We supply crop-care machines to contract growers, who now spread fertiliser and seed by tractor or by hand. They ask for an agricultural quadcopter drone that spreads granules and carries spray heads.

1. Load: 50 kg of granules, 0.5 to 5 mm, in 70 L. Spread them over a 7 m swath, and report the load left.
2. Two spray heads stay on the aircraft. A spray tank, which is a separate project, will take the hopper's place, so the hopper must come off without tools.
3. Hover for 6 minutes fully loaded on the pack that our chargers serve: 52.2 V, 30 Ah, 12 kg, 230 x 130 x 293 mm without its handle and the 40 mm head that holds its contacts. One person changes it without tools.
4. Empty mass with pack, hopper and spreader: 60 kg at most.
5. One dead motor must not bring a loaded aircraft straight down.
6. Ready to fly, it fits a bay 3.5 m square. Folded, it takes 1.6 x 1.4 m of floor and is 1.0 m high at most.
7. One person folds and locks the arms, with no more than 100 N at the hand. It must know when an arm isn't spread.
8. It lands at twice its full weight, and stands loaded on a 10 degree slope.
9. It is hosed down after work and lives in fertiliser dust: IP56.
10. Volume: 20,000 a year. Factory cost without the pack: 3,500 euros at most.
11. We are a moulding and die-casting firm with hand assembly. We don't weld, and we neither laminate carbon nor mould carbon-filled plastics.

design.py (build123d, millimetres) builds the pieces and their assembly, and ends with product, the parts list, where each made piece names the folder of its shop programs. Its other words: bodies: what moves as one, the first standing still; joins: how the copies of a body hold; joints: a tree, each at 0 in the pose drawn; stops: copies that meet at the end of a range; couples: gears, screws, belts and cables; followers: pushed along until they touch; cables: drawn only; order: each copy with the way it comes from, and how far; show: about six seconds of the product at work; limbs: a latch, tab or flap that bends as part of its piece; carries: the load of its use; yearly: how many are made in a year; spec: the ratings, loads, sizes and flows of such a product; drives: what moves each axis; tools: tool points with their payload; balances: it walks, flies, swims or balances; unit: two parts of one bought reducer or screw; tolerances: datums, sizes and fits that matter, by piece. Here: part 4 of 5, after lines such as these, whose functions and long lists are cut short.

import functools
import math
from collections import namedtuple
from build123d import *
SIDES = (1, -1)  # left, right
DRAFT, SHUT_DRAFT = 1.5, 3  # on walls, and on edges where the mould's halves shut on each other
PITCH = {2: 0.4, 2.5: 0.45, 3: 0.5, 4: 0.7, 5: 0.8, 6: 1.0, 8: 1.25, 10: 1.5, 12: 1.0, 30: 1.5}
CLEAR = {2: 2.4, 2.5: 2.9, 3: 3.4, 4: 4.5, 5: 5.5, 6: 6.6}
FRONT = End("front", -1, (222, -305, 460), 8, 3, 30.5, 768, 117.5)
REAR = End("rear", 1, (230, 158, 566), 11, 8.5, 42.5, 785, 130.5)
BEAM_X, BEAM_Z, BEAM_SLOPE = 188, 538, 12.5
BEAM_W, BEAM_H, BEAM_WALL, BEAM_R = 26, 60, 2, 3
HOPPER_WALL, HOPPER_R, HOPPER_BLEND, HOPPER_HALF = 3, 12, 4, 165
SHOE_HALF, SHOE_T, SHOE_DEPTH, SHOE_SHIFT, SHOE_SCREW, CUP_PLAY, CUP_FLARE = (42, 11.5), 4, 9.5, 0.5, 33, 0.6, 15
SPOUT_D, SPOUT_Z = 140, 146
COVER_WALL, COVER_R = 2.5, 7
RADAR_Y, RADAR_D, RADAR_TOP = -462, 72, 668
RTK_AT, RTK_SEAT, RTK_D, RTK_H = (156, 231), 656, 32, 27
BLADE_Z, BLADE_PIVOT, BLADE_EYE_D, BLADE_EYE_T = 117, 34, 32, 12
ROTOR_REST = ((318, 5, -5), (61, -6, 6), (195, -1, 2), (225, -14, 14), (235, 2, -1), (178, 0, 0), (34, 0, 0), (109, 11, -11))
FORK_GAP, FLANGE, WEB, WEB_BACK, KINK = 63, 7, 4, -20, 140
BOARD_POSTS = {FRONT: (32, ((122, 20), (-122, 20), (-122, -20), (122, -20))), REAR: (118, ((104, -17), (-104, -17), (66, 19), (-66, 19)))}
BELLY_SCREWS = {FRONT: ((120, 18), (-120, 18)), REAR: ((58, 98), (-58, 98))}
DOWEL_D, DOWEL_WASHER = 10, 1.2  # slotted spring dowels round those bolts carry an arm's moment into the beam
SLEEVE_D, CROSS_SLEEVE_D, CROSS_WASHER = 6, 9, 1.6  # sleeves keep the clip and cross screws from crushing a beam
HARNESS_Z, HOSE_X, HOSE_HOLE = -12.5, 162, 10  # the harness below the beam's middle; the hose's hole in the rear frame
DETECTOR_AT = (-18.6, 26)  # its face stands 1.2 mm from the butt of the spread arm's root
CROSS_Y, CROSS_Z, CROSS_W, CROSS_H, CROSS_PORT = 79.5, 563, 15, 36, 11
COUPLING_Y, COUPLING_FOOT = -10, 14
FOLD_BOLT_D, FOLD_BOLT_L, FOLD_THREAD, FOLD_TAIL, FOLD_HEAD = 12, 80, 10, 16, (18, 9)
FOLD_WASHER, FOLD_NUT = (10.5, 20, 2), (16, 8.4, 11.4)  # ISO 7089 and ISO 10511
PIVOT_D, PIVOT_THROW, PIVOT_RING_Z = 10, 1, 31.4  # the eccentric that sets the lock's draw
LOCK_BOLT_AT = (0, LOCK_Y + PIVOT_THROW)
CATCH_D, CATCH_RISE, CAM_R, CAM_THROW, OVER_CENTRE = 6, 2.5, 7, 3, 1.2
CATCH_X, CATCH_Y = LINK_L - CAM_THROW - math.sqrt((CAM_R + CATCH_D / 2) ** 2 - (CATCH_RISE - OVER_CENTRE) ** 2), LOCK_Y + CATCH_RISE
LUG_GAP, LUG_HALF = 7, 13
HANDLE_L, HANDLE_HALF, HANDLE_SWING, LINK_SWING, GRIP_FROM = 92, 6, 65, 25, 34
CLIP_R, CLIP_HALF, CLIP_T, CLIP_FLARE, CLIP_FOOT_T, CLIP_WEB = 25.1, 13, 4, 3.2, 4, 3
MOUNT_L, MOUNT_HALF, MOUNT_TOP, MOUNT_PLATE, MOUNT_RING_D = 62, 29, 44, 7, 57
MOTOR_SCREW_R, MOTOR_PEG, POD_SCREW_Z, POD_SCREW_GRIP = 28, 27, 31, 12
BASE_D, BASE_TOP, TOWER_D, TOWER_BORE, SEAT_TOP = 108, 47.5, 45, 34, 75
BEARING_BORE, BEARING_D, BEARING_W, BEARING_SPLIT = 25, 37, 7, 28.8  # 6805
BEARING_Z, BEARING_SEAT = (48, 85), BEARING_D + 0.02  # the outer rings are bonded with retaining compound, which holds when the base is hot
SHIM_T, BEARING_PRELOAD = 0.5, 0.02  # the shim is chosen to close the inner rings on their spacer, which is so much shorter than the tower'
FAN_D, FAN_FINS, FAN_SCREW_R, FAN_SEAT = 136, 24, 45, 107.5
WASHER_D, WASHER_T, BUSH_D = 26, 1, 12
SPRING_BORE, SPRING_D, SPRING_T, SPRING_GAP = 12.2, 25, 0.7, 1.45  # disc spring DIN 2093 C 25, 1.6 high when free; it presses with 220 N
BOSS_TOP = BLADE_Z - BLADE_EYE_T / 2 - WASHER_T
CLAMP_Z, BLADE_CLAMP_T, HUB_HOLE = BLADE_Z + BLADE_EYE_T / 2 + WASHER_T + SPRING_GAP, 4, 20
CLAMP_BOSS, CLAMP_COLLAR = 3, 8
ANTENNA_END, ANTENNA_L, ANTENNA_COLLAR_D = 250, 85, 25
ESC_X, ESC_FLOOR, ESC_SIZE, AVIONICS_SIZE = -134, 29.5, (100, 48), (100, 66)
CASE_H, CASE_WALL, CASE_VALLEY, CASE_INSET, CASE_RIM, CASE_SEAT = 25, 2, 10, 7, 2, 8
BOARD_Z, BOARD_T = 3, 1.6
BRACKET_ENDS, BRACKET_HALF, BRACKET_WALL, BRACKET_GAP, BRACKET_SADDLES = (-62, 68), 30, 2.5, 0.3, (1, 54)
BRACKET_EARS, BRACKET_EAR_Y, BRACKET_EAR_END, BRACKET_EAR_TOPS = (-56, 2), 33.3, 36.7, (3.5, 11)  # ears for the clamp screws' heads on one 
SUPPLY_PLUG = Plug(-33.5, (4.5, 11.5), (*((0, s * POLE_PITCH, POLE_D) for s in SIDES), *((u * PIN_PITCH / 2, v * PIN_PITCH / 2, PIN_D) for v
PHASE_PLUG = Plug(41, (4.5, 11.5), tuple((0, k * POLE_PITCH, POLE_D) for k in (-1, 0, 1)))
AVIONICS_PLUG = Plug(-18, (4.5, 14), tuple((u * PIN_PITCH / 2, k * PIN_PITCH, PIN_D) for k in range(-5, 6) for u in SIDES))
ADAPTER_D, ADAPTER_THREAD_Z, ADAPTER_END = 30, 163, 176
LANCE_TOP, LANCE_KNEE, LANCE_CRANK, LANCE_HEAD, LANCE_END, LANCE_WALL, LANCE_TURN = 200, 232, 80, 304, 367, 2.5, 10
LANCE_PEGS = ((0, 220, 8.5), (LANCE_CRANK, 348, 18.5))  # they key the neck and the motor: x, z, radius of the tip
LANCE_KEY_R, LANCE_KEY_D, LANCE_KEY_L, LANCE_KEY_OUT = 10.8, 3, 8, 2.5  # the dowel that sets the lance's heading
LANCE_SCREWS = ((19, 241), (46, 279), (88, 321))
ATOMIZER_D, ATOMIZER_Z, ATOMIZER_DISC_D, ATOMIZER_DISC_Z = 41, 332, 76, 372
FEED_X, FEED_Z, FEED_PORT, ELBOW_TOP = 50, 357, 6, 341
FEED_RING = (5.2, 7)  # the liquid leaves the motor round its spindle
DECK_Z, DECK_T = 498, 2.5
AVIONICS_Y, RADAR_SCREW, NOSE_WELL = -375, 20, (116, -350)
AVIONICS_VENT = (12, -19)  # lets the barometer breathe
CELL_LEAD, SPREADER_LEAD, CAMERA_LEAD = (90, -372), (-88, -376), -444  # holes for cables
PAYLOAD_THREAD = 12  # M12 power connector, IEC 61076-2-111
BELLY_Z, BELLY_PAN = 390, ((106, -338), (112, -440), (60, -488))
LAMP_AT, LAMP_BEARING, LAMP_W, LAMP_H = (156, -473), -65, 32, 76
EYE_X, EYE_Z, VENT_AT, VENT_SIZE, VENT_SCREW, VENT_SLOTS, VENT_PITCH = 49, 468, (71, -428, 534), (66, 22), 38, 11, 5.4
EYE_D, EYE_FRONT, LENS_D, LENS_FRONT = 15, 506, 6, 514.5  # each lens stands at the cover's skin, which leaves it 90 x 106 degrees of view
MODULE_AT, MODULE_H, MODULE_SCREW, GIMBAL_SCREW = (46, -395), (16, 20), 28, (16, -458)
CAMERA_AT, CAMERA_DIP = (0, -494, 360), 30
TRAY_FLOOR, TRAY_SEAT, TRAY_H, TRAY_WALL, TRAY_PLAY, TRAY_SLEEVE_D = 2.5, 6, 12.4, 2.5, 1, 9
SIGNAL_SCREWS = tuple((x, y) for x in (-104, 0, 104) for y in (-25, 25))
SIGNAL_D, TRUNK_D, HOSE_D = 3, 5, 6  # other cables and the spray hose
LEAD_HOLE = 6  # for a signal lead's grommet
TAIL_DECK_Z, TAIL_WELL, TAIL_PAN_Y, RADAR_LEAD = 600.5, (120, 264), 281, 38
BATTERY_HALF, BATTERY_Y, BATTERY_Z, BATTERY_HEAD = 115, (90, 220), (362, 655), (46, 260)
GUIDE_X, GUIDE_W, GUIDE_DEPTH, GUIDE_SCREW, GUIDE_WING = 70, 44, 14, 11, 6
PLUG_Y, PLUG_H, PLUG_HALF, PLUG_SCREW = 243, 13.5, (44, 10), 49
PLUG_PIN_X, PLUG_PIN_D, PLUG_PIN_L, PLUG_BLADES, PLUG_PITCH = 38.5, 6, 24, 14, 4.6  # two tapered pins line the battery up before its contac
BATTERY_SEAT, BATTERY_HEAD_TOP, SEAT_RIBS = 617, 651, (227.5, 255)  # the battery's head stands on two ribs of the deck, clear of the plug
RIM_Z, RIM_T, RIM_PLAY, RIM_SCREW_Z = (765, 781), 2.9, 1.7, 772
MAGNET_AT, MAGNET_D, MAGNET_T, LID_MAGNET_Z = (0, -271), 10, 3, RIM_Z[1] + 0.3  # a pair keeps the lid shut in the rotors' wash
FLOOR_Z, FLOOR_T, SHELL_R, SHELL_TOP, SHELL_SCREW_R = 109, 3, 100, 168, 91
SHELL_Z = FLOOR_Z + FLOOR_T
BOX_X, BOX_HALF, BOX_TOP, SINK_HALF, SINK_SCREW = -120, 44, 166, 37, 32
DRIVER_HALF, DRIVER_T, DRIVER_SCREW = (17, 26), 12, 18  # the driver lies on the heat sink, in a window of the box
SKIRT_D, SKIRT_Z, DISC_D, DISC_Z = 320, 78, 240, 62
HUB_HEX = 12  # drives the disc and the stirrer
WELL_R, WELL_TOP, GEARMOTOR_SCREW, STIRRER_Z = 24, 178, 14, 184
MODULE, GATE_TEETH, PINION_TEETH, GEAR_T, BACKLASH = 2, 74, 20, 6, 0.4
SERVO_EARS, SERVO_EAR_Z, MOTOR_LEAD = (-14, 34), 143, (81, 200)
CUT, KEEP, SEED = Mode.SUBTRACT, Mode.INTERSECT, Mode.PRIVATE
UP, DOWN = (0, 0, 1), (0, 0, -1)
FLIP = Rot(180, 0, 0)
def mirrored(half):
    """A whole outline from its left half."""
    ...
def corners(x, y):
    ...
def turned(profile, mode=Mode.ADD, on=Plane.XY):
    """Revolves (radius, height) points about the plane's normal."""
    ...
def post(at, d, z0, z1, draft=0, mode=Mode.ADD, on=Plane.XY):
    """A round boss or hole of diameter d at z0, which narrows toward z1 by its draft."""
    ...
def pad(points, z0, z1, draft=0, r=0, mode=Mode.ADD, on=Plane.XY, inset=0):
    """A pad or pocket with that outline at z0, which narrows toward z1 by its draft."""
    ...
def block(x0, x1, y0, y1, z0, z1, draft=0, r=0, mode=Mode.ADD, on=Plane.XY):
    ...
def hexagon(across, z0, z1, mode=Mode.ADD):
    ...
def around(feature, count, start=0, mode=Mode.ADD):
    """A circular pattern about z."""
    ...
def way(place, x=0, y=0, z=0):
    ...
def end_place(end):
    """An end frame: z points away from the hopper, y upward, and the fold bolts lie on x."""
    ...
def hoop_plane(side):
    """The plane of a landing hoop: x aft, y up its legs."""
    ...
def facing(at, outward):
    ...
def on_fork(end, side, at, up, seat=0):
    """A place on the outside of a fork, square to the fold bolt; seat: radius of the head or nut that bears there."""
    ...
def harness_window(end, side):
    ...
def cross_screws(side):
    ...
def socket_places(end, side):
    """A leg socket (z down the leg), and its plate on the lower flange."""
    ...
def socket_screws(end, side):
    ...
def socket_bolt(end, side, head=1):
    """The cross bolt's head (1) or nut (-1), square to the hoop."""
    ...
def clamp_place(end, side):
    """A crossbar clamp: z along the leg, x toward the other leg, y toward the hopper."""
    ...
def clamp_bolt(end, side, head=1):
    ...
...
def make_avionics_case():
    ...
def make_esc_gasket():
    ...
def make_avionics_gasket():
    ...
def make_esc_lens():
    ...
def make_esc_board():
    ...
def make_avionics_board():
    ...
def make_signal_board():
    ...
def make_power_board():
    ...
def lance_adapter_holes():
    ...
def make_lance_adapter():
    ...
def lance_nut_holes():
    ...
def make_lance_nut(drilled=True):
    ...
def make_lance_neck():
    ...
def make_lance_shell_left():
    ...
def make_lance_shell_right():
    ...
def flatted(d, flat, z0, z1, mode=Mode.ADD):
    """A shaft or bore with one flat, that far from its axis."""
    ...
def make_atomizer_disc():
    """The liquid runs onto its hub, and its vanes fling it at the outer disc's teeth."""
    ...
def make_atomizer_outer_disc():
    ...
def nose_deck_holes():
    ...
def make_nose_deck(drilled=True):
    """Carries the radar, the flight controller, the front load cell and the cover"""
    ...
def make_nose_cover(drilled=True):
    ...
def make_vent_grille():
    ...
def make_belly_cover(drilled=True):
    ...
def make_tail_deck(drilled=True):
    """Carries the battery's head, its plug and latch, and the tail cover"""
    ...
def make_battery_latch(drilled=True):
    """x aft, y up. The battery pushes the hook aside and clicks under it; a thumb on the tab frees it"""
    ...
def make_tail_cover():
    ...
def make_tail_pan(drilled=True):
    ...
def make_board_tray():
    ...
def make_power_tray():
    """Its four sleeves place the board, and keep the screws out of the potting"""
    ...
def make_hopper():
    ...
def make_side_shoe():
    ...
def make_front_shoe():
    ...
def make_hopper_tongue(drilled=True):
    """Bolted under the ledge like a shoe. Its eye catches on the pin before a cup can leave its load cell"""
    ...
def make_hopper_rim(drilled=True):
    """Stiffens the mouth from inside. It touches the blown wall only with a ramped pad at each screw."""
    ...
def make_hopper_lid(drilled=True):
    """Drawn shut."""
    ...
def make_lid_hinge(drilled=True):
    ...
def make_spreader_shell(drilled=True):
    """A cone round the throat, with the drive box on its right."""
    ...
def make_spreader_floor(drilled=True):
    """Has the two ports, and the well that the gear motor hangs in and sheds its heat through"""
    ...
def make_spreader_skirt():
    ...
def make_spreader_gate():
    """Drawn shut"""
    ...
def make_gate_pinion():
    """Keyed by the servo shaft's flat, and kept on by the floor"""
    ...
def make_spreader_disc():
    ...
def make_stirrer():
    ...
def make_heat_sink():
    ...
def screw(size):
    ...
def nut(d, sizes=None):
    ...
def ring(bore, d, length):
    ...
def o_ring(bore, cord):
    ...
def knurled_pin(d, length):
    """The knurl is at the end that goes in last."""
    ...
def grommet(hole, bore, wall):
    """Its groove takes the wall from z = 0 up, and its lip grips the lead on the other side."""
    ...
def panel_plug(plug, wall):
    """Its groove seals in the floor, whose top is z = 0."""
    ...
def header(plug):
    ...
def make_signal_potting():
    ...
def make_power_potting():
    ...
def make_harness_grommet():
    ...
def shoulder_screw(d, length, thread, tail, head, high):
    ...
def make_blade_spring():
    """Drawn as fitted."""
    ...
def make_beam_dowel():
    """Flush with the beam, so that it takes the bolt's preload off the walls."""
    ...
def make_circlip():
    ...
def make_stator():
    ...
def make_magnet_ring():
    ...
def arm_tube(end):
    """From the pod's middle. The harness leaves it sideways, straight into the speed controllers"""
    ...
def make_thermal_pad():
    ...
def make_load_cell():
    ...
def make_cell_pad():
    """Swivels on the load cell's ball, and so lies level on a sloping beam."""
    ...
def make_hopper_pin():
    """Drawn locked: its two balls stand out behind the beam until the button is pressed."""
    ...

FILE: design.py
def make_arm_detector():
    with BuildPart() as part:
        block(-4, 4, -7, 7, 0, -9, r=1.5)
        post((0, 0), 3, 0, -7, mode=CUT)
    return part.part


def make_hose_coupling():
    with BuildPart() as part:
        block(-7, 7, -8, 8, 0, 14, r=2)
        block(-6, 6, 0, COUPLING_FOOT + 6, 0, 4, r=2)
        post((0, 7.5), 11, 0, 20, on=Plane.XZ)
        post((0, COUPLING_FOOT), CLEAR[4], 0, 4, mode=CUT)
    return part.part


def make_atomizer_motor():
    r, seat = ATOMIZER_D / 2, LANCE_END - LANCE_WALL
    with BuildPart() as part:
        turned([(0, ATOMIZER_Z), (r - 2, ATOMIZER_Z), (r, ATOMIZER_Z + 2), (r, seat), (4, seat), (4, ATOMIZER_Z + 6), (0, ATOMIZER_Z + 6)])
        for s in SIDES:
            post((0, LANCE_PEGS[1][1]), 3.1, s * r, s * (LANCE_PEGS[1][2] - 0.3), mode=CUT, on=Plane.XZ)
        inner, outer = FEED_RING
        turned([(outer, seat), (outer + 1.2, seat), (outer + 1.2, ATOMIZER_DISC_Z - 0.8), (outer, ATOMIZER_DISC_Z - 0.8)])
        turned([(inner, FEED_Z - 2), (outer, FEED_Z - 2), (outer, seat), (inner, seat)], CUT)
        post((0, FEED_Z), FEED_PORT, -r, 7 - r, mode=CUT, on=Plane.YZ)
        post((0, FEED_Z), 3, -r, -inner - 0.5, mode=CUT, on=Plane.YZ)
    return part.part


def make_feed_elbow():
    x = FEED_X - LANCE_CRANK
    with BuildPart() as part:
        post((x, 0), 11, ELBOW_TOP, FEED_Z)
        post((0, FEED_Z), 13, x - 9, x + 6.5, on=Plane.YZ)
        post((0, FEED_Z), FEED_PORT, x, 6 - ATOMIZER_D / 2, on=Plane.YZ)
        post((x, 0), 3.4, ELBOW_TOP, FEED_Z, mode=CUT)
        post((0, FEED_Z), 3, x - 2, 0, mode=CUT, on=Plane.YZ)
    return part.part


def make_atomizer_spindle():
    with BuildPart() as part:
        post((0, 0), 7.9, ATOMIZER_Z + 6, ATOMIZER_DISC_Z)
        flatted(5, 2, ATOMIZER_DISC_Z, ATOMIZER_DISC_Z + 4.5)
        post((0, 0), 4, ATOMIZER_DISC_Z, ATOMIZER_DISC_Z + 16)
    return part.part


def make_radar():
    r = RADAR_D / 2
    with BuildPart() as part:
        turned([(0, DECK_TOP), (r + 3, DECK_TOP), (r + 1, DECK_TOP + 62), (r - 1, DECK_TOP + 62), (r - 1, DECK_TOP + 64), (r + 0.5, DECK_TOP + 64), (r - 0.5, RADAR_TOP), (0, RADAR_TOP)])
        fillet(part.edges().group_by(Axis.Z)[-1], 5)
        for at in corners(RADAR_SCREW, RADAR_SCREW):
            post(at, 4, DECK_TOP, DECK_TOP + 10, mode=CUT)
    return part.part


def make_rear_radar():
    with BuildPart() as part:
        block(-66, 66, -9, 9, 0, 3, r=5)
        block(-50, 50, -20, 24, 0, 34, 5, 8)
        fillet(part.edges().group_by(Axis.Z)[-1], 3)
        for x, _ in BELLY_SCREWS[REAR]:
            post((x, 0), CLEAR[4], 0, 3, mode=CUT)
    return part.part


def make_rtk_antenna():
    r = RTK_D / 2
    with BuildPart() as part:
        turned([(0, -10), (5, -10), (5, 0), (r + 1.5, 0), (r + 1.5, 4), (r, 5), (r - 1.5, RTK_H - 2), (r - 3.5, RTK_H), (0, RTK_H)])
    return part.part


def make_lamp():
    with BuildPart() as part:
        block(-LAMP_W / 2, LAMP_W / 2, 0, LAMP_H, -7, 2, r=4, on=Plane.XZ)
        block(1 - LAMP_W / 2, LAMP_W / 2 - 1, 7, 24, 0, LAMP_H - 16)
        for z in (21, 53):
            post((0, z), 25, 2, -4, 45, CUT, Plane.XZ)
        for at in LAMP_SCREWS:
            post(at, 3, 0, 8, mode=CUT)
    return part.part


def make_vision_module():
    floor, (x, y) = BELLY_Z + COVER_WALL, GIMBAL_SCREW
    with BuildPart() as part:
        block(-22, 22, y - 8, y + 6, floor, EYE_Z - 6, r=3)
        block(-60, 60, y - 26, y, EYE_Z - 11, EYE_Z + 11, r=4)
        for s in SIDES:
            turned([(0, 26 - y), (EYE_D / 2 - 0.3, 26 - y), (EYE_D / 2 - 0.3, EYE_FRONT), (LENS_D / 2, LENS_FRONT), (0, LENS_FRONT)], on=Plane((s * EYE_X, 0, EYE_Z), (1, 0, 0), (0, -1, 0)))
            post((s * x, y), 3, floor, floor + 9, mode=CUT)
    return part.part


def make_camera_gimbal():
    (x, y), (_, cy, cz) = GIMBAL_SCREW, CAMERA_AT
    with BuildPart() as part:
        block(-32, 32, y - 14, CAMERA_LEAD + 5, BELLY_Z, BELLY_Z - 3, r=3)
        for s in SIDES:
            pad([(y + 6, BELLY_Z - 1), (y - 14, BELLY_Z - 1), (cy - 12, cz + 2), (cy - 1, cz - 13), (y + 6, BELLY_Z - 12)], s * 22, s * 31, r=4, on=Plane.YZ)
            post((s * x, y), CLEAR[3], BELLY_Z, BELLY_Z - 3, mode=CUT)
        post((cy, cz), 6, -28, 28, mode=CUT, on=Plane.YZ)
    return part.part


def make_camera():
    with BuildPart() as part:
        block(-24, 13, -14, 14, -21.8, 21.8, r=6, on=Plane.YZ)
        post((0, 0), 5.9, -27.9, 27.9, on=Plane.YZ)
        post((0, 0), 16, 24, 28, on=Plane.XZ)
    return part.part


def sealed_module(high):
    with BuildPart() as part:
        block(-33, 33, -36, 36, 0, high, r=6)
        block(-22, 18, -24, 24, high, high + 2, 30, 4)
        for s in SIDES:
            post((0, s * MODULE_SCREW), 3, 0, 8, mode=CUT)
    return part.part


def make_battery_plug():
    r = PLUG_PIN_D / 2
    with BuildPart() as part:
        block(-PLUG_SCREW - 5, PLUG_SCREW + 5, -7, 7, 0, 4, r=4)
        pad(corners(*PLUG_HALF), 0, PLUG_H, r=2)
        with GridLocations(PLUG_PITCH, 0, PLUG_BLADES, 1):
            add(block(-0.6, 0.6, -7, 7, PLUG_H, PLUG_H + 12, mode=SEED))
        for s in SIDES:
            turned([(0, 0), (r, 0), (r, PLUG_PIN_L - 9), (0.8, PLUG_PIN_L), (0, PLUG_PIN_L)], on=Plane((s * PLUG_PIN_X, 0, PLUG_H)))
            post((s * PLUG_SCREW, 0), 3.9, 0, 4, mode=CUT)
    return part.part


def make_battery():
    (y0, y1), (z0, z1), (x, y), seat = BATTERY_Y, BATTERY_Z, BATTERY_HEAD, BATTERY_SEAT
    floor = CROSS_Y + CROSS_W / 2 + GUIDE_DEPTH + 0.3
    with BuildPart() as part:
        block(-BATTERY_HALF, BATTERY_HALF, y0, y1, z0, z1, r=12)
        chamfer(part.edges().group_by(Axis.Z)[0] + part.edges().group_by(Axis.Z)[-1], 4)
        block(-x, x, y1 - 10, y, seat, BATTERY_HEAD_TOP, r=4)
        pad(corners(PLUG_BLADES * PLUG_PITCH / 2, 7.5), 0, 14, mode=CUT, on=Plane((0, PLUG_Y, seat)))
        handle = Plane.XZ.offset(-(y0 + y1) / 2)
        pad(mirrored([(80, z1 - 5), (56, z1 + 32)]), -11, 11, on=handle)
        pad(mirrored([(60, z1), (47, z1 + 21)]), -11, 11, mode=CUT, on=handle)
        for s in SIDES:
            post((s * PLUG_PIN_X, PLUG_Y), PLUG_PIN_D + 0.2, seat, seat + PLUG_PIN_L + 1, mode=CUT)
            for half, start in ((GUIDE_W / 2 + 0.4, y0), (GUIDE_W / 2 + GUIDE_WING + 0.4, floor - 3.6)):
                block(s * GUIDE_X - half, s * GUIDE_X + half, start, floor, z0, CROSS_Z + CROSS_H / 2, mode=CUT)
            with Locations((s * BATTERY_HALF, (y0 + y1) / 2)), GridLocations(0, 16, 1, 6):
                add(block(-3, 3, -4, 4, z0 + 25, z1 - 60, mode=SEED), mode=CUT)  # cooling flutes
    return part.part


def make_spreader_driver():
    with BuildPart() as part:
        pad(corners(*DRIVER_HALF), 0, -DRIVER_T, r=2)
        post((0, 0), 8, 0, -9, mode=CUT)
        for s in SIDES:
            post((0, s * DRIVER_SCREW), 3, 0, -8, mode=CUT)
    return part.part


def make_gear_motor():
    top = WELL_TOP - 3
    with BuildPart() as part:
        turned([(5, FLOOR_Z), (18, FLOOR_Z), (18, top - 28), (19, top - 28), (19, top), (9, top), (9, WELL_TOP), (5, WELL_TOP)])
        for s in SIDES:
            post((s * GEARMOTOR_SCREW, 0), 3, top, top - 8, mode=CUT)
    return part.part


def output_shaft(seat, outward):
    """One of the gear motor's two outputs: a flange at the seat, then a hexagon and an M6 end."""
    with BuildPart() as part:
        post((0, 0), 9.9, SPOUT_Z + outward * 0.25, seat)
        post((0, 0), 17.5, seat - outward * 2, seat)
        hexagon(HUB_HEX, seat, seat + outward * 2.9)
        post((0, 0), 6, seat, seat + outward * 13)
    return part.part


def make_gate_servo():
    low = SHELL_Z + GEAR_T + 7
    with BuildPart() as part:
        block(-10, 10, -10, 30, low, low + 36, r=1.5)
        block(-9, 9, SERVO_EARS[0] - 3.5, SERVO_EARS[1] + 3.5, SERVO_EAR_Z - 2.5, SERVO_EAR_Z, r=1.5)
        post((0, 0), 9, low, low + 10, mode=CUT)
        for y in SERVO_EARS:
            post((0, y), CLEAR[3], low, SERVO_EAR_Z, mode=CUT)
    return part.part


def make_servo_shaft():
    seat = SHELL_Z + GEAR_T + 0.3
    with BuildPart() as part:
        post((0, 0), 8.9, seat, seat + 16.7)
        flatted(6, 2.25, seat, seat - GEAR_T)
    return part.part


def make_lock_knob():
    with BuildPart() as part:
        turned([(0, -18), (3, -18), (3, 0), (5, 0), (7, 3), (7, 14), (15, 16), (15, 26), (0, 27)])
        around(block(12.5, 18, -3, 3, 14, 28, r=2, mode=SEED), 6, mode=CUT)
    return part.part


def panel_fitting(d, bore):
    """A cable gland, or without a bore a socket with its plug."""
    r = d / 2
    with BuildPart() as part:
        turned([(bore / 2, -11), (r, -11), (r, 0), (1.5 * r, 0), (1.5 * r, 2 * d), (4, 3 * d), (bore / 2, 3 * d)])
    return part.part


# ---------------------------------------------------------------- Assembly

SCREWS = {
    "Beam bolt": "ISO7380 M5x40", "Cross screw": "ISO7380 M6x40", "Guide screw": "TAPPING 4.2x13", "Coupling screw": "TAPPING 4.2x9.5",
    "Socket screw": "ISO4762 M4x10", "Pinch bolt": "ISO4762 M4x16", "Leg bolt": "ISO4762 M5x40", "Clamp bolt": "ISO4762 M5x30",
    "Clip screw": "ISO7380 M4x35", "Cell screw": "TAPPING 4.2x9.5", "Front cell screw": "ISO7380 M4x10", "Lock bolt": "ISO4762 M5x85",
    "Detector screw": "ISO7380 M3x12", "Mount bolt": "ISO4762 M5x25", "Motor screw": "ISO4762 M4x10", "Fan screw": "ISO4762 M2x10",
    "Blade bolt": "ISO7380 M8x35", "Case screw": "TAPPING 2.9x13", "Lance screw": "TAPPING 2.9x9.5", "Post screw": "ISO7380 M4x10",
    "Board screw": "TAPPING 2.9x9.5", "Deck screw": "ISO7380 M4x16", "Tail screw": "ISO7380 M4x8", "Belly screw": "ISO7380 M4x10",
    "Radar screw": "ISO7380 M4x10", "Lamp screw": "ISO7380 M3x8", "Module screw": "ISO7380 M3x8", "Gimbal screw": "ISO7380 M3x12",
    "Cover screw": "TAPPING 3.5x16", "Vent screw": "ISO4762 M2x8", "Plug screw": "TAPPING 3.5x16", "Rim screw": "TAPPING 2.9x9.5",
    "Hinge screw": "TAPPING 2.9x13", "Spout screw": "TAPPING 4.2x19", "Shell screw": "TAPPING 3.5x16", "Servo screw": "TAPPING 2.9x9.5",
    "Sink screw": "ISO7380 M3x12", "Gear motor screw": "ISO7380 M3x8", "Stub screw": "ISO4762 M4x25", "Sleeve screw": "TAPPING 2.9x6.5",
    "Adapter screw": "ISO7380 M3x10", "Latch screw": "TAPPING 3.5x16", "Shoe screw": "ISO7380 M4x16", "Driver screw": "ISO7380 M3x10",
    "Bracket screw": "TAPPING 2.9x13", "Tray screw": "ISO7380 M4x20",
}


def placed(part, places):
    return [place * part for place in places]


if __name__ == "__main__":
    assembly = Compound(children=[
        end_place(FRONT) * make_front_frame(),  # Front frame-1
        end_place(REAR) * make_rear_frame(),  # Rear frame-1
        *placed(make_side_beam(), [BEAMS * Pos(side * BEAM_X, 0) for side in SIDES]),  # Side beam
        Pos(0, CROSS_Y, CROSS_Z) * make_cross_tube(),  # Cross tube-1
        *placed(make_battery_guide(), GUIDES),  # Battery guide
        socket_places(FRONT, 1)[0] * make_front_left_socket(),  # Front left socket-1
        socket_places(FRONT, -1)[0] * make_front_right_socket(),  # Front right socket-1
        socket_places(REAR, 1)[0] * make_rear_left_socket(),  # Rear left socket-1
        socket_places(REAR, -1)[0] * make_rear_right_socket(),  # Rear right socket-1
        *placed(make_landing_hoop(), [Location(hoop_plane(side)) for side in SIDES]),  # Landing hoop
        crossbar_place(FRONT) * make_front_crossbar(),  # Front crossbar-1

        crossbar_place(REAR) * make_rear_crossbar(),  # Rear crossbar-1
        *placed(make_crossbar_clamp(), [clamp_place(*arm) for arm in ARMS]),  # Crossbar clamp
        *placed(make_front_arm_clip(), [clip_place(*arm) for arm in ARMS[:2]]),  # Front arm clip
        *placed(make_rear_arm_clip(), [clip_place(*arm) for arm in ARMS[2:]]),  # Rear arm clip
        *placed(make_arm_root(), ROOTS),  # Arm root
        *placed(make_friction_plate(), FRICTION_PLATES),  # Friction plate
        *placed(make_lock_link(), LINKS),  # Lock link
        *placed(make_lock_handle(), HANDLES),  # Lock handle
        *placed(make_front_lock_eccentric(), PIVOTS[:2]),  # Front lock eccentric
        *placed(make_rear_lock_eccentric(), PIVOTS[2:]),  # Rear lock eccentric
        *placed(make_handle_sleeve(), [at * Pos(GRIP_FROM, 1) * Rot(0, 90, 0) for at in HANDLES]),  # Handle sleeve
        *placed(make_motor_mount(), PODS),  # Motor mount
        *placed(make_motor_base(), MOTORS),  # Motor base
        *placed(make_motor_cap(), ROTORS),  # Motor cap
        *placed(make_motor_shaft(), ROTORS),  # Motor shaft
        *placed(make_motor_cover(), ROTORS),  # Motor cover
        *placed(make_blade_clamp(), [at * Pos(0, 0, CLAMP_Z) for at in ROTORS]),  # Blade clamp
        *placed(make_hub_cap(), [at * Pos(0, 0, CLAMP_Z + BLADE_CLAMP_T + CLAMP_BOSS) for at in ROTORS[::2]]),  # Hub cap
        *placed(make_blade_washer(), [at * Pos(s * BLADE_PIVOT, 0, z) for at in ROTORS for z in (BOSS_TOP, BLADE_Z + BLADE_EYE_T / 2) for s in SIDES]),  # Blade washer
        *placed(make_upper_blade_ccw(), BLADES[0] + BLADES[4]),  # Upper blade ccw
        *placed(make_upper_blade_cw(), BLADES[2] + BLADES[6]),  # Upper blade cw
        *placed(make_lower_blade_cw(), BLADES[1] + BLADES[5]),  # Lower blade cw
        *placed(make_lower_blade_ccw(), BLADES[3] + BLADES[7]),  # Lower blade ccw
        *placed(make_pod_cover(), POD_SIDES),  # Pod cover
        *placed(make_motor_stub(), MOTORS[1::2]),  # Motor stub
        *placed(make_antenna_sleeve(), MOTORS[1:4:2]),  # Antenna sleeve
        *placed(make_esc_bracket(), [at * Pos(ESC_X, 0) for at in POD_SIDES]),  # ESC bracket
        *placed(make_esc_case(), ESCS),  # ESC case
        *placed(make_esc_gasket(), ESCS),  # ESC gasket
        *placed(make_esc_board(), [at * Pos(0, 0, BOARD_Z) for at in ESCS]),  # ESC board
        *placed(make_esc_lens(), [at * Pos(-ESC_SIZE[0] / 2, 0, CASE_RIM) * Rot(0, DRAFT - 90, 0) * Pos(10.6, 0) for at in ESCS]),  # ESC lens
        *placed(make_lance_adapter(), ADAPTERS),  # Lance adapter
        *placed(make_lance_nut(), LANCES),  # Lance nut
        *placed(make_lance_neck(), LANCES),  # Lance neck
        *placed(make_lance_shell_left(), LANCES),  # Lance shell left
        *placed(make_lance_shell_right(), LANCES),  # Lance shell right
        *placed(make_atomizer_disc(), [at * Pos(0, 0, ATOMIZER_DISC_Z) for at in ATOMIZERS]),  # Atomizer disc
        *placed(make_atomizer_outer_disc(), [at * Pos(0, 0, ATOMIZER_DISC_Z + 2) for at in ATOMIZERS]),  # Atomizer outer disc
        BOARD_SEATS[FRONT] * make_board_tray(),  # Board tray-1
        BOARD_SEATS[FRONT] * Pos(0, 0, TRAY_SEAT) * make_signal_board(),  # Signal board-1
        BOARD_SEATS[REAR] * make_power_tray(),  # Power tray-1
        BOARD_SEATS[REAR] * Pos(0, 0, TRAY_SEAT) * make_power_board(),  # Power board-1
        AVIONICS * make_avionics_gasket(),  # Avionics gasket-1
        AVIONICS * make_avionics_case(),  # Avionics case-1
        AVIONICS * Pos(0, 0, BOARD_Z) * make_avionics_board(),  # Avionics board-1
        Pos() * make_nose_deck(),  # Nose deck-1
        Pos() * make_nose_cover(),  # Nose cover-1
        Pos() * make_belly_cover(),  # Belly cover-1
        *placed(make_vent_grille(), [vent_place(side) for side in SIDES]),  # Vent grille
        Pos() * make_tail_deck(),  # Tail deck-1
        LATCH * make_battery_latch(),  # Battery latch-1
        Pos() * make_tail_cover(),  # Tail cover-1
        Pos() * make_tail_pan(),  # Tail pan-1
        Pos() * make_hopper(),  # Hopper-1
        *placed(make_side_shoe(), SHOES[:2]),  # Side shoe
        SHOES[2] * make_front_shoe(),  # Front shoe-1
        *placed(make_hopper_tongue(), TONGUES),  # Hopper tongue
        Pos() * make_hopper_rim(),  # Hopper rim-1
        LID * make_hopper_lid(),  # Hopper lid-1
        *placed(make_lid_hinge(), LID_HINGES),  # Lid hinge
        SPREADER * make_spreader_shell(),  # Spreader shell-1
        SPREADER * make_spreader_floor(),  # Spreader floor-1
        SPREADER * make_spreader_skirt(),  # Spreader skirt-1
        SPREADER * Pos(0, 0, SHELL_Z + 0.2) * make_spreader_gate(),  # Spreader gate-1
        SERVO * Pos(0, 0, SHELL_Z + 0.3) * make_gate_pinion(),  # Gate pinion-1
        SPREADER * Pos(0, 0, DISC_Z) * make_spreader_disc(),  # Spreader disc-1
        SPREADER * Pos(0, 0, STIRRER_Z) * make_stirrer(),  # Stirrer-1
        SPREADER * SINK * make_heat_sink(),  # Heat sink-1
        *placed(arm_tube(FRONT), PODS[:2]),  # Front arm tube
        *placed(arm_tube(REAR), PODS[2:]),  # Rear arm tube
        *placed(make_stator(), MOTORS),  # Stator
        *placed(make_magnet_ring(), ROTORS),  # Magnet ring
        *placed(ring(BEARING_SPLIT + 0.1, BEARING_D, BEARING_W), [at * Pos(0, 0, z) for at in MOTORS for z in BEARING_Z]),  # Bearing outer ring
        *placed(ring(BEARING_BORE, BEARING_SPLIT, BEARING_W), [at * Pos(0, 0, z) for at in ROTORS for z in BEARING_Z]),  # Bearing inner ring
        *placed(ring(8.2, BUSH_D, CLAMP_Z - BOSS_TOP), [at * Pos(s * BLADE_PIVOT, 0, BOSS_TOP) for at in ROTORS for s in SIDES]),  # Blade bush
        *placed(make_blade_spring(), [at * Pos(s * BLADE_PIVOT, 0, CLAMP_Z - SPRING_GAP) for at in ROTORS for s in SIDES]),  # Blade spring
        *placed(ring(BEARING_BORE + 0.1, 28, BEARING_Z[1] - BEARING_Z[0] - BEARING_W - BEARING_PRELOAD), [at * Pos(0, 0, BEARING_Z[0] + BEARING_W) for at in ROTORS]),  # Bearing spacer
        *placed(ring(BEARING_BORE + 0.1, 28.5, SHIM_T), [at * Pos(0, 0, BEARING_Z[0] - SHIM_T) for at in ROTORS]),  # Bearing shim
        *placed(make_circlip(), [at * Pos(0, 0, BEARING_Z[0] - SHIM_T - 1.25) for at in ROTORS]),  # Circlip
        *placed(shoulder_screw(FOLD_BOLT_D - 0.04, FOLD_BOLT_L, FOLD_THREAD, FOLD_TAIL, *FOLD_HEAD), FOLD_HEADS),  # Fold bolt
        *placed(ring(*FOLD_WASHER), FOLD_WASHERS),  # Fold washer
        *placed(nut(FOLD_THREAD, FOLD_NUT), [at * Pos(0, 0, FOLD_WASHER[2]) for at in FOLD_WASHERS]),  # Fold nut
        *placed(nut(5), [end_place(end) * on_fork(end, s, LOCK_BOLT_AT, -1, 4.6) for end, s in FORKS]),  # Lock nut
        *placed(o_ring(PIVOT_D, 2.5), [at * Pos(0, 0, s * PIVOT_RING_Z) for at in PIVOTS for s in SIDES]),  # Lock ring
        *placed(knurled_pin(CATCH_D, 2 * LUG_HALF), [at * Pos(CATCH_X, CATCH_Y, -LUG_HALF) for at in ROOTS]),  # Catch pin
        *placed(knurled_pin(5, 36), [at * Pos(0, 0, -18) for at in HANDLES]),  # Handle pin
        *placed(knurled_pin(4, 12), [at * Rot(0, s * 90, 0) * Pos(0, 0, -6) for s, at in zip(SIDES, LID_HINGES)]),  # Lid pin
        *placed(shoulder_screw(4.5, POD_SCREW_GRIP, 3, 7, 9, 2.5), [at * Pos(0, s * POD_SCREW_Z, MOUNT_HALF + POD_SCREW_GRIP) for at in POD_SIDES for s in SIDES]),  # Pod screw
        *placed(ring(6.4, CROSS_SLEEVE_D, BEAM_W), [at * FLIP for side in SIDES for at in cross_screws(side)]),  # Cross sleeve
        *placed(ring(6.4, 18, CROSS_WASHER), [at for side in SIDES for at in cross_screws(side)]),  # Cross washer
        *placed(ring(4.3, SLEEVE_D, BEAM_W), [at * Pos(0, 0, -CLIP_FOOT_T) * FLIP for at in CLIP_BOLTS]),  # Clip sleeve
        *placed(nut(5), [at * Pos(0, 0, -BEAM_W - DOWEL_WASHER) * FLIP for at in DOWELS]),  # Beam nut
        *placed(make_beam_dowel(), [at * FLIP for at in DOWELS]),  # Beam dowel
        *placed(ring(5.3, 15, DOWEL_WASHER), [at * face for at in DOWELS for face in (Pos(), Pos(0, 0, -BEAM_W) * FLIP)]),  # Beam washer
        *placed(nut(4), [at * Pos(0, 0, -CLIP_FOOT_T - BEAM_W) * FLIP for at in CLIP_BOLTS]),  # Clip nut
        PAYLOAD_PLUG * Pos(0, 0, -COVER_WALL) * FLIP * Rot(0, 0, 30) * nut(PAYLOAD_THREAD),  # Payload nut-1
        *placed(nut(3), [SPREADER * SINK * Pos(0, s * SINK_SCREW, -3) * FLIP for s in SIDES]),  # Sink nut
        *placed(nut(2), [at * Pos(0, 0, -COVER_WALL) * FLIP for at in VENT_SCREWS]),  # Vent nut
        *placed(nut(4), [clamp_place(*arm) * pinch_bolt(-1) for arm in ARMS]),  # Pinch nut
        *placed(make_thermal_pad(), ESCS),  # Thermal pad
        *placed(nut(5), [socket_bolt(*arm, -1) for arm in ARMS]),  # Leg nut
        *placed(nut(5), [clamp_bolt(*arm, -1) for arm in ARMS]),  # Clamp nut
        *placed(ring(0, 7.9, ANTENNA_L), [at * Pos(0, 0, ANTENNA_END - ANTENNA_L - 3) for at in MOTORS[1:4:2]]),  # Radio antenna
        *placed(ring(0, LANCE_KEY_D + 0.01, LANCE_KEY_L), [at * Pos(LANCE_KEY_R, 0, ADAPTER_END + LANCE_KEY_OUT - LANCE_KEY_L) for at in ADAPTERS]),  # Lance dowel
        *placed(make_feed_elbow(), ATOMIZERS),  # Feed elbow
        *placed(make_atomizer_motor(), ATOMIZERS),  # Atomizer motor
        *placed(make_atomizer_spindle(), ATOMIZERS),  # Atomizer spindle
        *placed(nut(4), [at * Pos(0, 0, ATOMIZER_DISC_Z + 5) for at in ATOMIZERS]),  # Atomizer nut
        Pos(*MAGNET_AT, RIM_Z[1] - MAGNET_T) * ring(0, MAGNET_D, MAGNET_T),  # Rim magnet-1
        LID * Pos(*MAGNET_AT, LID_MAGNET_Z) * ring(0, MAGNET_D, MAGNET_T),  # Lid magnet-1
        *placed(ring(4.3, 9, 0.8), [at * FLIP * Pos(0, 0, SHOE_T + HOPPER_WALL) for at in SHOE_SCREWS]),  # Shoe washer
        *placed(nut(4), [at * FLIP * Pos(0, 0, SHOE_T + HOPPER_WALL + 0.8) for at in SHOE_SCREWS]),  # Shoe nut
        SPREADER * SPOUT_LOCKS[0] * ring(6, 7, -9),  # Knob insert-1
        *placed(make_load_cell(), CELLS),  # Load cell
        *placed(make_cell_pad(), CELL_PADS),  # Cell pad
        *placed(make_hopper_pin(), HOPPER_PINS),  # Hopper pin
        *placed(make_arm_detector(), DETECTORS),  # Arm detector
        *placed(make_hose_coupling(), COUPLINGS),  # Hose coupling
        Pos(0, RADAR_Y) * make_radar(),  # Radar-1
        REAR_RADAR * make_rear_radar(),  # Rear radar-1
        *placed(make_rtk_antenna(), RTKS),  # RTK antenna
        *placed(nut(10), [at * Pos(0, 0, -COVER_WALL) * FLIP for at in RTKS]),  # RTK nut
        *placed(make_lamp(), LAMPS),  # Lamp
        Pos() * make_vision_module(),  # Vision module-1
        Pos() * make_camera_gimbal(),  # Camera gimbal-1
        Pos(CAMERA_AT) * Rot(CAMERA_DIP, 0, 0) * make_camera(),  # Camera-1
        MODULES[0] * sealed_module(MODULE_H[0]),  # Radio module-1
        MODULES[1] * sealed_module(MODULE_H[1]),  # Payload module-1
        PLUG * make_battery_plug(),  # Battery plug-1
        Pos() * make_battery(),  # Battery-1
        SPREADER * SINK * make_spreader_driver(),  # Spreader driver-1
        SPREADER * make_gear_motor(),  # Gear motor-1
        SPREADER * output_shaft(DISC_Z + 3, -1),  # Disc shaft-1
        SPREADER * output_shaft(STIRRER_Z, 1),  # Stirrer shaft-1
        SERVO * make_gate_servo(),  # Gate servo-1
        SERVO * make_servo_shaft(),  # Servo shaft-1
        *placed(ring(6.4, 18, 1.6), SHAFT_ENDS),  # Shaft washer
        *placed(nut(6), [at * Pos(0, 0, 1.6) for at in SHAFT_ENDS]),  # Shaft nut
        SPREADER * SPOUT_LOCKS[0] * make_lock_knob(),  # Lock knob-1
        SPREADER * SINK * Pos(0, 0, 3) * panel_fitting(8, 5.2),  # Cable gland-1
        PAYLOAD_PLUG * panel_fitting(PAYLOAD_THREAD, 0),  # Payload plug-1
        *placed(panel_plug(SUPPLY_PLUG, BRACKET_WALL), [at * Pos(SUPPLY_PLUG.x, 0) for at in ESCS]),  # Supply plug
        *placed(header(SUPPLY_PLUG), [at * Pos(SUPPLY_PLUG.x, 0) for at in ESCS]),  # Supply header
        *placed(panel_plug(PHASE_PLUG, BRACKET_WALL), [at * Pos(PHASE_PLUG.x, 0) for at in ESCS]),  # Phase plug
        *placed(header(PHASE_PLUG), [at * Pos(PHASE_PLUG.x, 0) for at in ESCS]),  # Phase header
        *placed(make_harness_grommet(), [end_place(end) * harness_window(end, s) for end, s in FORKS]),  # Harness grommet
        *placed(grommet(HOSE_HOLE, HOSE_D, WEB), [end_place(REAR) * Pos(s * HOSE_X, 0, WEB_BACK) for s in SIDES]),  # Hose grommet
        Pos(*CELL_LEAD, DECK_Z) * grommet(LEAD_HOLE, SIGNAL_D, DECK_T),  # Deck grommet-1
        *placed(grommet(LEAD_HOLE, SIGNAL_D, FLOOR_T), FLOOR_GROMMETS),  # Floor grommet
        AVIONICS * Pos(AVIONICS_PLUG.x, 0) * panel_plug(AVIONICS_PLUG, DECK_T),  # Avionics plug-1
        AVIONICS * Pos(AVIONICS_PLUG.x, 0) * header(AVIONICS_PLUG),  # Avionics header-1
        AVIONICS * Pos(*AVIONICS_VENT) * ring(0, 10, 0.3),  # Vent membrane-1
        BOARD_SEATS[FRONT] * make_signal_potting(),  # Signal potting-1
        BOARD_SEATS[REAR] * make_power_potting(),  # Power potting-1
        *placed(screw(SCREWS["Beam bolt"]), [at * Pos(0, 0, DOWEL_WASHER) for at in DOWELS]),  # Beam bolt
        *placed(screw(SCREWS["Cross screw"]), [at * Pos(0, 0, CROSS_WASHER) for side in SIDES for at in cross_screws(side)]),  # Cross screw
        *placed(screw(SCREWS["Guide screw"]), GUIDE_SCREWS),  # Guide screw
        *placed(screw(SCREWS["Coupling screw"]), COUPLING_SCREWS),  # Coupling screw
        *placed(screw(SCREWS["Socket screw"]), [at for arm in ARMS for at in socket_screws(*arm)]),  # Socket screw
        *placed(screw(SCREWS["Pinch bolt"]), [clamp_place(*arm) * pinch_bolt() for arm in ARMS]),  # Pinch bolt
        *placed(screw(SCREWS["Leg bolt"]), [socket_bolt(*arm) for arm in ARMS]),  # Leg bolt
        *placed(screw(SCREWS["Clamp bolt"]), [clamp_bolt(*arm) for arm in ARMS]),  # Clamp bolt
        *placed(screw(SCREWS["Clip screw"]), CLIP_BOLTS),  # Clip screw
        *placed(screw(SCREWS["Cell screw"]), CELL_SCREWS[:4]),  # Cell screw
        *placed(screw(SCREWS["Front cell screw"]), CELL_SCREWS[4:]),  # Front cell screw
        *placed(screw(SCREWS["Lock bolt"]), [end_place(end) * on_fork(end, s, LOCK_BOLT_AT, 1, 4.25) for end, s in FORKS]),  # Lock bolt
        *placed(screw(SCREWS["Detector screw"]), [end_place(end) * on_fork(end, s, DETECTOR_AT, 1, 2.85) for end, s in FORKS]),  # Detector screw
        *placed(screw(SCREWS["Mount bolt"]), [pod * at for pod in PODS for at in MOUNT_BOLTS]),  # Mount bolt
        *placed(screw(SCREWS["Stub screw"]), [pod * at for pod in PODS for at in STUB_SCREWS]),  # Stub screw
        *placed(screw(SCREWS["Sleeve screw"]), [motor * at for motor in MOTORS[1:4:2] for at in SLEEVE_SCREWS]),  # Sleeve screw
        *placed(screw(SCREWS["Adapter screw"]), [adapter * at for adapter in ADAPTERS for at in ADAPTER_SCREWS]),  # Adapter screw

        *placed(screw(SCREWS["Motor screw"]), [at * Pos(*xy, BASE_TOP) for at in MOTORS for xy in MOTOR_SCREWS]),  # Motor screw
        *placed(screw(SCREWS["Fan screw"]), [at * Pos(0, s * FAN_SCREW_R, FAN_SEAT) for at in ROTORS for s in SIDES]),  # Fan screw
        *placed(screw(SCREWS["Blade bolt"]), [at * Pos(s * BLADE_PIVOT, 0, CLAMP_Z + BLADE_CLAMP_T) for at in ROTORS for s in SIDES]),  # Blade bolt
        *placed(screw(SCREWS["Case screw"]), [at * Pos(*xy, CASE_SEAT) for at, size in (*((esc, ESC_SIZE) for esc in ESCS), (AVIONICS, AVIONICS_SIZE)) for xy in case_screws(size)]),  # Case screw
        *placed(screw(SCREWS["Bracket screw"]), [at * Pos(ESC_X + x, BRACKET_EAR_Y, BRACKET_EAR_TOPS[0]) for at in POD_SIDES for x in BRACKET_EARS]),  # Bracket screw
        *placed(screw(SCREWS["Lance screw"]), [at * facing((x, 3, z), (0, 1, 0)) for at in LANCES for x, z in LANCE_SCREWS]),  # Lance screw
        *placed(screw(SCREWS["Post screw"]), [BOARD_SEATS[FRONT] * Pos(*xy, 3) for xy in BOARD_POSTS[FRONT][1]]),  # Post screw
        *placed(screw(SCREWS["Tray screw"]), [BOARD_SEATS[REAR] * Pos(*xy, TRAY_H) for xy in BOARD_POSTS[REAR][1]]),  # Tray screw
        *placed(screw(SCREWS["Board screw"]), [BOARD_SEATS[FRONT] * Pos(*xy, TRAY_SEAT + BOARD_T) for xy in SIGNAL_SCREWS]),  # Board screw
        *placed(screw(SCREWS["Deck screw"]), DECK_BOLTS[FRONT]),  # Deck screw
        *placed(screw(SCREWS["Tail screw"]), DECK_BOLTS[REAR]),  # Tail screw
        *placed(screw(SCREWS["Belly screw"]), [at * Pos(0, 0, grip) for end, grip in ((FRONT, 4), (REAR, COVER_WALL + 3)) for at in BELLY_FEET[end]]),  # Belly screw
        *placed(screw(SCREWS["Radar screw"]), [Pos(x, y + RADAR_Y, DECK_Z) * FLIP for x, y in corners(RADAR_SCREW, RADAR_SCREW)]),  # Radar screw
        *placed(screw(SCREWS["Lamp screw"]), [at * Pos(*xy, -COVER_WALL) * FLIP for at in LAMPS for xy in LAMP_SCREWS]),  # Lamp screw
        *placed(screw(SCREWS["Module screw"]), [at * Pos(0, s * MODULE_SCREW, -COVER_WALL) * FLIP for at in MODULES for s in SIDES]),  # Module screw
        *placed(screw(SCREWS["Gimbal screw"]), [Pos(s * GIMBAL_SCREW[0], GIMBAL_SCREW[1], BELLY_Z - 3) * FLIP for s in SIDES]),  # Gimbal screw
        *placed(screw(SCREWS["Cover screw"]), [Pos(s * x, y, z + COVER_WALL) for (x, y), z in ((NOSE_WELL, DECK_TOP), (TAIL_WELL, TAIL_DECK_TOP)) for s in SIDES]),  # Cover screw
        *placed(screw(SCREWS["Vent screw"]), [at * Pos(0, 0, 2) for at in VENT_SCREWS]),  # Vent screw
        *placed(screw(SCREWS["Plug screw"]), [PLUG * Pos(s * PLUG_SCREW, 0, 4) for s in SIDES]),  # Plug screw
        *placed(screw(SCREWS["Latch screw"]), [LATCH * at for at in LATCH_SCREWS]),  # Latch screw
        *placed(screw(SCREWS["Shoe screw"]), SHOE_SCREWS),  # Shoe screw
        *placed(screw(SCREWS["Rim screw"]), RIM_SCREWS),  # Rim screw
        *placed(screw(SCREWS["Hinge screw"]), HINGE_SCREWS),  # Hinge screw
        *placed(screw(SCREWS["Spout screw"]), [SPREADER * at for at in SPOUT_LOCKS[1:]]),  # Spout screw
        *placed(screw(SCREWS["Shell screw"]), [SPREADER * Pos(*xy, FLOOR_Z - 3) * FLIP for xy in SHELL_SCREWS]),  # Shell screw
        *placed(screw(SCREWS["Servo screw"]), [SERVO * Pos(0, y, SERVO_EAR_Z - 2.5) * FLIP for y in SERVO_EARS]),  # Servo screw
        *placed(screw(SCREWS["Sink screw"]), [SPREADER * SINK * Pos(0, s * SINK_SCREW, 3) for s in SIDES]),  # Sink screw
        *placed(screw(SCREWS["Driver screw"]), [SPREADER * SINK * Pos(0, s * DRIVER_SCREW, 3) for s in SIDES]),  # Driver screw
        *placed(screw(SCREWS["Gear motor screw"]), [SPREADER * Pos(s * GEARMOTOR_SCREW, 0, WELL_TOP) for s in SIDES]),  # Gear motor screw
    ])


# ---------------------------------------------------------------- Product

DIE_CAST, WROUGHT, EXTRUDED = "aluminium A380", "aluminium 6061-T6", "aluminium 6063-T6"
NYLON, ACETAL, RUBBER = "PA6-GF30", "acetal (POM)", "rubber EPDM"
BLACK, SLATE, PLASTIC, CARBON, GREY, BOARD = "#17181a paint", "#3a3d42 paint", "#1b1c1e plastic", "#22252b plastic", "#8b939c plastic", "#14201a plastic"
MADE = {
    "Front frame": (DIE_CAST, BLACK), "Rear frame": (DIE_CAST, BLACK), "Side beam": (EXTRUDED, BLACK), "Cross tube": (EXTRUDED, BLACK),
    "Battery guide": (NYLON, PLASTIC), "Front left socket": (DIE_CAST, BLACK), "Front right socket": (DIE_CAST, BLACK), "Rear left socket": (DIE_CAST, BLACK),
    "Rear right socket": (DIE_CAST, BLACK), "Landing hoop": (WROUGHT, BLACK), "Front crossbar": (WROUGHT, BLACK), "Rear crossbar": (WROUGHT, BLACK),
    "Crossbar clamp": (NYLON, PLASTIC), "Front arm clip": (NYLON, PLASTIC), "Rear arm clip": (NYLON, PLASTIC), "Arm root": (DIE_CAST, BLACK),
    "Friction plate": (ACETAL, PLASTIC), "Lock link": (DIE_CAST, BLACK), "Lock handle": ("sintered steel", "blackened steel"), "Front lock eccentric": ("stainless steel 303", "stainless steel"),
    "Rear lock eccentric": ("stainless steel 303", "stainless steel"), "Handle sleeve": (RUBBER, "black rubber"), "Motor mount": (WROUGHT, "aluminium"), "Motor base": (DIE_CAST, BLACK),
    "Motor cap": (DIE_CAST, BLACK), "Motor shaft": ("stainless steel 303", "stainless steel"), "Motor cover": (NYLON, PLASTIC), "Blade clamp": (WROUGHT, BLACK),
    "Hub cap": ("PA6", PLASTIC), "Blade washer": (ACETAL, "#d8d4c4 plastic"), "Upper blade ccw": (NYLON, CARBON), "Upper blade cw": (NYLON, CARBON),
    "Lower blade cw": (NYLON, CARBON), "Lower blade ccw": (NYLON, CARBON), "Pod cover": ("foam", "#232426 plastic"), "Motor stub": ("aluminium 7075-T6", BLACK),
    "Antenna sleeve": (NYLON, PLASTIC), "ESC bracket": (NYLON, PLASTIC), "ESC case": (DIE_CAST, SLATE), "ESC gasket": (RUBBER, "black rubber"),
    "ESC board": ("FR4", BOARD), "ESC lens": ("PC", "clear"), "Lance adapter": (WROUGHT, BLACK), "Lance nut": (NYLON, PLASTIC),
    "Lance neck": (WROUGHT, BLACK), "Lance shell left": (NYLON, PLASTIC), "Lance shell right": (NYLON, PLASTIC), "Atomizer disc": (ACETAL, PLASTIC),
    "Atomizer outer disc": (ACETAL, PLASTIC), "Board tray": (NYLON, PLASTIC), "Signal board": ("FR4", BOARD), "Power board": ("FR4", BOARD),
    "Avionics gasket": (RUBBER, "black rubber"), "Avionics case": (DIE_CAST, SLATE), "Avionics board": ("FR4", BOARD), "Nose deck": (DIE_CAST, BLACK),
    "Nose cover": ("PC-ABS", GREY), "Belly cover": ("PC-ABS", GREY), "Vent grille": ("PC-ABS", PLASTIC), "Tail deck": (NYLON, PLASTIC),
    "Tail cover": ("PC-ABS", GREY), "Tail pan": ("PC-ABS", GREY), "Hopper": ("HDPE", "#f1f0ee plastic"), "Hopper rim": (NYLON, PLASTIC),
    "Hopper lid": ("PC", "clear"), "Lid hinge": (NYLON, GREY), "Spreader shell": (NYLON, PLASTIC), "Spreader floor": (DIE_CAST, BLACK),
    "Spreader skirt": ("PP", PLASTIC), "Spreader gate": (ACETAL, PLASTIC), "Gate pinion": ("sintered stainless steel", "stainless steel"), "Spreader disc": (NYLON, PLASTIC),
    "Stirrer": (NYLON, PLASTIC), "Heat sink": (EXTRUDED, BLACK), "Battery latch": (NYLON, PLASTIC), "Side shoe": (NYLON, PLASTIC),
    "Front shoe": (NYLON, PLASTIC), "Power tray": (NYLON, PLASTIC), "Hopper tongue": (NYLON, PLASTIC),
}


def thread(d, start, along, length, male=False, pitch=None):
    return {"male": male, "d": d, "pitch": pitch or PITCH[d], "from": list(Vector(start)), "to": list(Vector(start) + Vector(along) * length)}


def tapped(holes):
    return [thread(hole.d, hole.at, hole.along, hole.tap) for hole in holes if hole.tap]


def bought(name, finish, grams, material=None, threads=None):
    return {key: value for key, value in dict(bought=name, finish=finish, grams=grams, material=material, threads=threads).items() if value}


def copies(name, index=0, each=1):
    """The names of the copies that belong to the index-th arm, motor or other group."""
    return [f"{name}-{index * each + k + 1}" for k in range(each)]


def one(name, index=0):
    return f"{name}-{index + 1}"


def sets(index, *kinds):
    return [name for kind in kinds for name in (copies(kind, index) if isinstance(kind, str) else copies(kind[0], index, kind[1]))]


def put(names, source=None, travel=60):
    """An assembly step; source is the way it comes from, or a place whose z is that way."""
    step = {"put": [names] if isinstance(names, str) else names}
    return step if source is None else {**step, "from": list(way(source, z=1) if isinstance(source, Location) else source), "travel": travel}


def group(name, steps, source, travel):
    return [{"group": name, "steps": steps}, put("@" + name, source, travel)]


def hinge(name, on, place, axis=UP, **more):
    return {"name": name, "type": "hinge", "on": on, "moves": name, "at": list(place.position), "axis": list(way(place, *axis)), **more}


def tube_name(k):
    return one(f"{ARMS[k][0].name.title()} arm tube", k % 2)


def socket_name(k):
    return f"{ARMS[k][0].name.title()} {'left' if ARMS[k][1] > 0 else 'right'} socket-1"


def rotor_name(m):
    return f"{('upper', 'lower')[m % 2]} rotor {m // 2 + 1}"


def sense(m):
    """1 for a rotor that turns anticlockwise, seen from above."""
    return SIDES[(m // 2 + m) % 2]


def laid(m, angle):
    """A rotor with its two blades folded side by side, at that angle from the arm."""
    rest, *lags = ROTOR_REST[m]
    return {rotor_name(m): (angle - 90 - rest) * sense(m) % 360, **{f"blade {2 * m + j + 1}": SIDES[j] * 90 - lag for j, lag in enumerate(lags)}}


def blade_names(m):
    return copies(f"{('Upper', 'Lower')[m % 2]} blade {'ccw' if sense(m) > 0 else 'cw'}", m // 4, 2)


THREADS = {
    "Front frame": tapped(end_frame_holes(FRONT)), "Rear frame": tapped(end_frame_holes(REAR)), "Cross tube": tapped(cross_tube_holes()),
    "Motor mount": tapped(motor_mount_holes()), "Motor cap": tapped(motor_cap_holes()), "Lance nut": tapped(lance_nut_holes()), "Nose deck": tapped(nose_deck_holes()),
    "Lance adapter": [*tapped(lance_adapter_holes()), thread(ADAPTER_D, (0, 0, ADAPTER_END), DOWN, ADAPTER_END - ADAPTER_THREAD_Z, True)],
}
MOTOR_UNIT = "frameless brushless outrunner motor, stator 100 x 33, 48 rpm/V, 52 V 4000 W"
ATOMIZER_UNIT = "sealed brushless atomizer motor 52 V 60 W 12000 rpm with driver and ring feed"
GEAR_MOTOR_UNIT = "brushless planetary gear motor 52 V 200 W with two sealed outputs, 1300 rpm and 65 rpm"
SERVO_UNIT = "waterproof servo 12 V 2 N m 270 degrees with position feedback"
CELL_UNIT = "flanged compression load cell 100 kg with captive swivel pad"
CAMERA_UNIT = "FPV camera on a servo tilt gimbal 12 V 4 W"
CONNECTORS = {"Supply": ("two 5 mm poles of 100 A and four signal pins", 6), "Phase": ("three 5 mm poles of 100 A", 8), "Avionics": ("22 signal pins", 3)}
BOUGHT = {
    "Front arm tube": bought("carbon fibre tube 50 x 46 x 807, drilled", CARBON, 375, "carbon fibre"),
    "Rear arm tube": bought("carbon fibre tube 50 x 46 x 824, drilled", CARBON, 385, "carbon fibre"),
    "Stator": bought(MOTOR_UNIT, "copper", 950),
    "Magnet ring": bought(MOTOR_UNIT, "#2c2e32 paint", 460),
    "Bearing outer ring": {"bought": "BEARING 6805"}, "Bearing inner ring": {"bought": "BEARING 6805"},
    "Circlip": {**bought("circlip DIN 471 25 x 1.2", "stainless steel", 2, "stainless spring steel 301"), "flexible": True},
    "Fold bolt": bought("shoulder screw ISO 7379 12 x 80 M10, class 12.9, zinc flake coated", "zinc steel", 95, "alloy steel 42CrMo4", [thread(FOLD_THREAD, (0, 0, -FOLD_BOLT_L), DOWN, FOLD_TAIL, True)]),
    "Pod screw": bought("shoulder screw 4.5 x 12 M3", "blackened steel", 3, "stainless steel 304", [thread(3, (0, 0, -POD_SCREW_GRIP), DOWN, 7, True)]),
    **{name: {"bought": "ISO7040 M5"} for name in ("Beam nut", "Leg nut", "Clamp nut", "Lock nut")},
    "Fold washer": {"bought": "ISO7089 M10"}, "Fold nut": {"bought": "ISO7040 M10"}, "Shaft nut": {"bought": "ISO7040 M6"},
    "Pinch nut": {"bought": "ISO10511 M4"}, "Clip nut": {"bought": "ISO10511 M4"}, "Atomizer nut": {"bought": "ISO10511 M4"}, "RTK nut": {"bought": "ISO4035 M10x0.75"},
    **{name: bought(f"spacer sleeve {size} x 26", "stainless steel", grams, "stainless steel 304") for name, size, grams in (("Cross sleeve", "9 x 6.4", 6.5), ("Clip sleeve", "6 x 4.3", 3))},
    **{name: bought(f"hardened knurled pin {size}", "stainless steel", grams, "stainless steel 420") for name, size, grams in (("Catch pin", "6 x 26", 6), ("Handle pin", "5 x 36", 6), ("Lid pin", "4 x 12", 1.2))},
    "Beam dowel": bought("slotted spring dowel bush 10 x 6 x 26, chamfered, 10.3 when free", "stainless steel", 10, "stainless spring steel 301"),
    "Blade spring": bought("disc spring DIN 2093 C 25 x 12.2 x 0.7, free height 1.6", "stainless steel", 2, "stainless spring steel 301"),
    "Bearing spacer": bought("ground spacer sleeve 25 x 28 x 30, in steps of 0.01", "stainless steel", 28, "stainless steel 304"),
    "Bearing shim": bought("shim ring 25 x 28.5, 0.3 to 0.7 in steps of 0.02", "stainless steel", 0.6, "stainless spring steel 301"),
    "Blade bush": bought("spacer bush 12 x 8.2 x 15.45", "stainless steel", 7, "stainless steel 304"),
    "Beam washer": bought("large washer ISO 7093 5.3 x 15", "blackened steel", 1.5, "stainless steel 304"),
    **{name: bought("large washer ISO 7093 6.4 x 18", "stainless steel", 2.8, "stainless steel 304") for name in ("Shaft washer", "Cross washer")},
    "Lock ring": {"bought": "ORING 10x2.5"}, "Lance dowel": {"bought": "ISO2338 3x8"}, "Sink nut": {"bought": "ISO10511 M3"}, "Vent nut": {"bought": "ISO4032 M2"},
    "Shoe washer": {"bought": "ISO7089 M4"}, "Shoe nut": {"bought": "ISO10511 M4"}, "Knob insert": {"bought": "INSERT M6x9"}, "Lid magnet": {"bought": "MAGNET 10x3"}, "Rim magnet": {"bought": "MAGNET 10x3"},
    "Hose grommet": bought("rubber grommet for a hole of 10, bore 6", "black rubber", 0.3, RUBBER),
    **{f"{name} grommet": bought(f"rubber grommet for a hole of 6 in a wall of {wall}, bore 3", "black rubber", 0.2, RUBBER) for name, wall in (("Deck", DECK_T), ("Floor", FLOOR_T))},
    **{f"{name} plug": bought(f"rubber-bodied sealed panel plug, {poles}", "black rubber", grams, RUBBER) for name, (poles, grams) in CONNECTORS.items()},
    **{f"{name} header": bought(f"gold-plated board header, {poles}", "brass", grams, "brass C360") for name, (poles, grams) in CONNECTORS.items()},
    "Vent membrane": bought("self-adhesive PTFE pressure vent 10 mm", "#e8e8e4 plastic", 0.05),
    **{name: bought("soft two-part polyurethane potting compound", "#2a2b2d plastic", grams, "polyurethane rubber") for name, grams in (("Signal potting", 100), ("Power potting", 85))},
    "Harness grommet": bought("oval rubber grommet 26 x 12.4", "black rubber", 0.7, RUBBER),
    "Payload plug": bought("sealed four-pole M12 L-coded panel socket with its plug, 63 V 16 A", PLASTIC, 24, threads=[thread(PAYLOAD_THREAD, (0, 0, 0), DOWN, 11, True)]),
    "Payload nut": bought("panel nut M12 x 1, 15 across flats", "stainless steel", 2, "stainless steel 304", [thread(PAYLOAD_THREAD, (0, 0, 0), UP, 3)]),
    "Radio antenna": bought("dipole antenna 2.4 and 5.8 GHz with coaxial lead", PLASTIC, 10),
    "Atomizer motor": bought(ATOMIZER_UNIT, BLACK, 150, threads=[thread(FEED_PORT, (-ATOMIZER_D / 2, 0, FEED_Z), (1, 0, 0), 7)]),
    "Feed elbow": bought("swivel push-in elbow M6 for 6 mm hose, with 0.7 bar anti-drip valve", PLASTIC, 7, threads=[thread(FEED_PORT, (-ATOMIZER_D / 2, 0, FEED_Z), (1, 0, 0), 6, True)]),
    "Atomizer spindle": bought(ATOMIZER_UNIT, "stainless steel", 15, threads=[thread(4, (0, 0, ATOMIZER_DISC_Z + 4.5), UP, 11.5, True)]),
    "Thermal pad": bought("soft self-adhesive thermal pad 31 x 37 x 2.5", "#6f8fb0 plastic", 7, "silicone"),
    "Load cell": bought(CELL_UNIT, "stainless steel", 35), "Cell pad": bought(CELL_UNIT, "stainless steel", 1.5),
    "Hopper pin": bought("self-locking ball lock pin 6 x 26 with button head", "blackened steel", 22, "stainless steel 303"),
    "Arm detector": bought("inductive proximity sensor 12 V, range 4 mm, PNP, normally open, potted", PLASTIC, 6, threads=[thread(3, (0, 0, 0), DOWN, 7)]),
    "Hose coupling": bought("self-sealing quick coupling for 6 mm hose", PLASTIC, 10),
    "Radar": bought("omnidirectional phased-array radar 12 V 15 W", "#9aa3ab plastic", 480, threads=[thread(4, (*at, DECK_TOP), UP, 10) for at in corners(RADAR_SCREW, RADAR_SCREW)]),
    "Rear radar": bought("rear and downward radar 12 V 4 W", "#3a3d42 plastic", 140),
    "RTK antenna": bought("helical RTK antenna with M10 stud", "#9aa3ab plastic", 28, threads=[thread(10, (0, 0, 0), DOWN, 10, True, 0.75)]),
    "Lamp": bought("sealed twin LED lamp 12 V 8 W", PLASTIC, 70, threads=[thread(3, (*at, 0), UP, 8) for at in LAMP_SCREWS]),
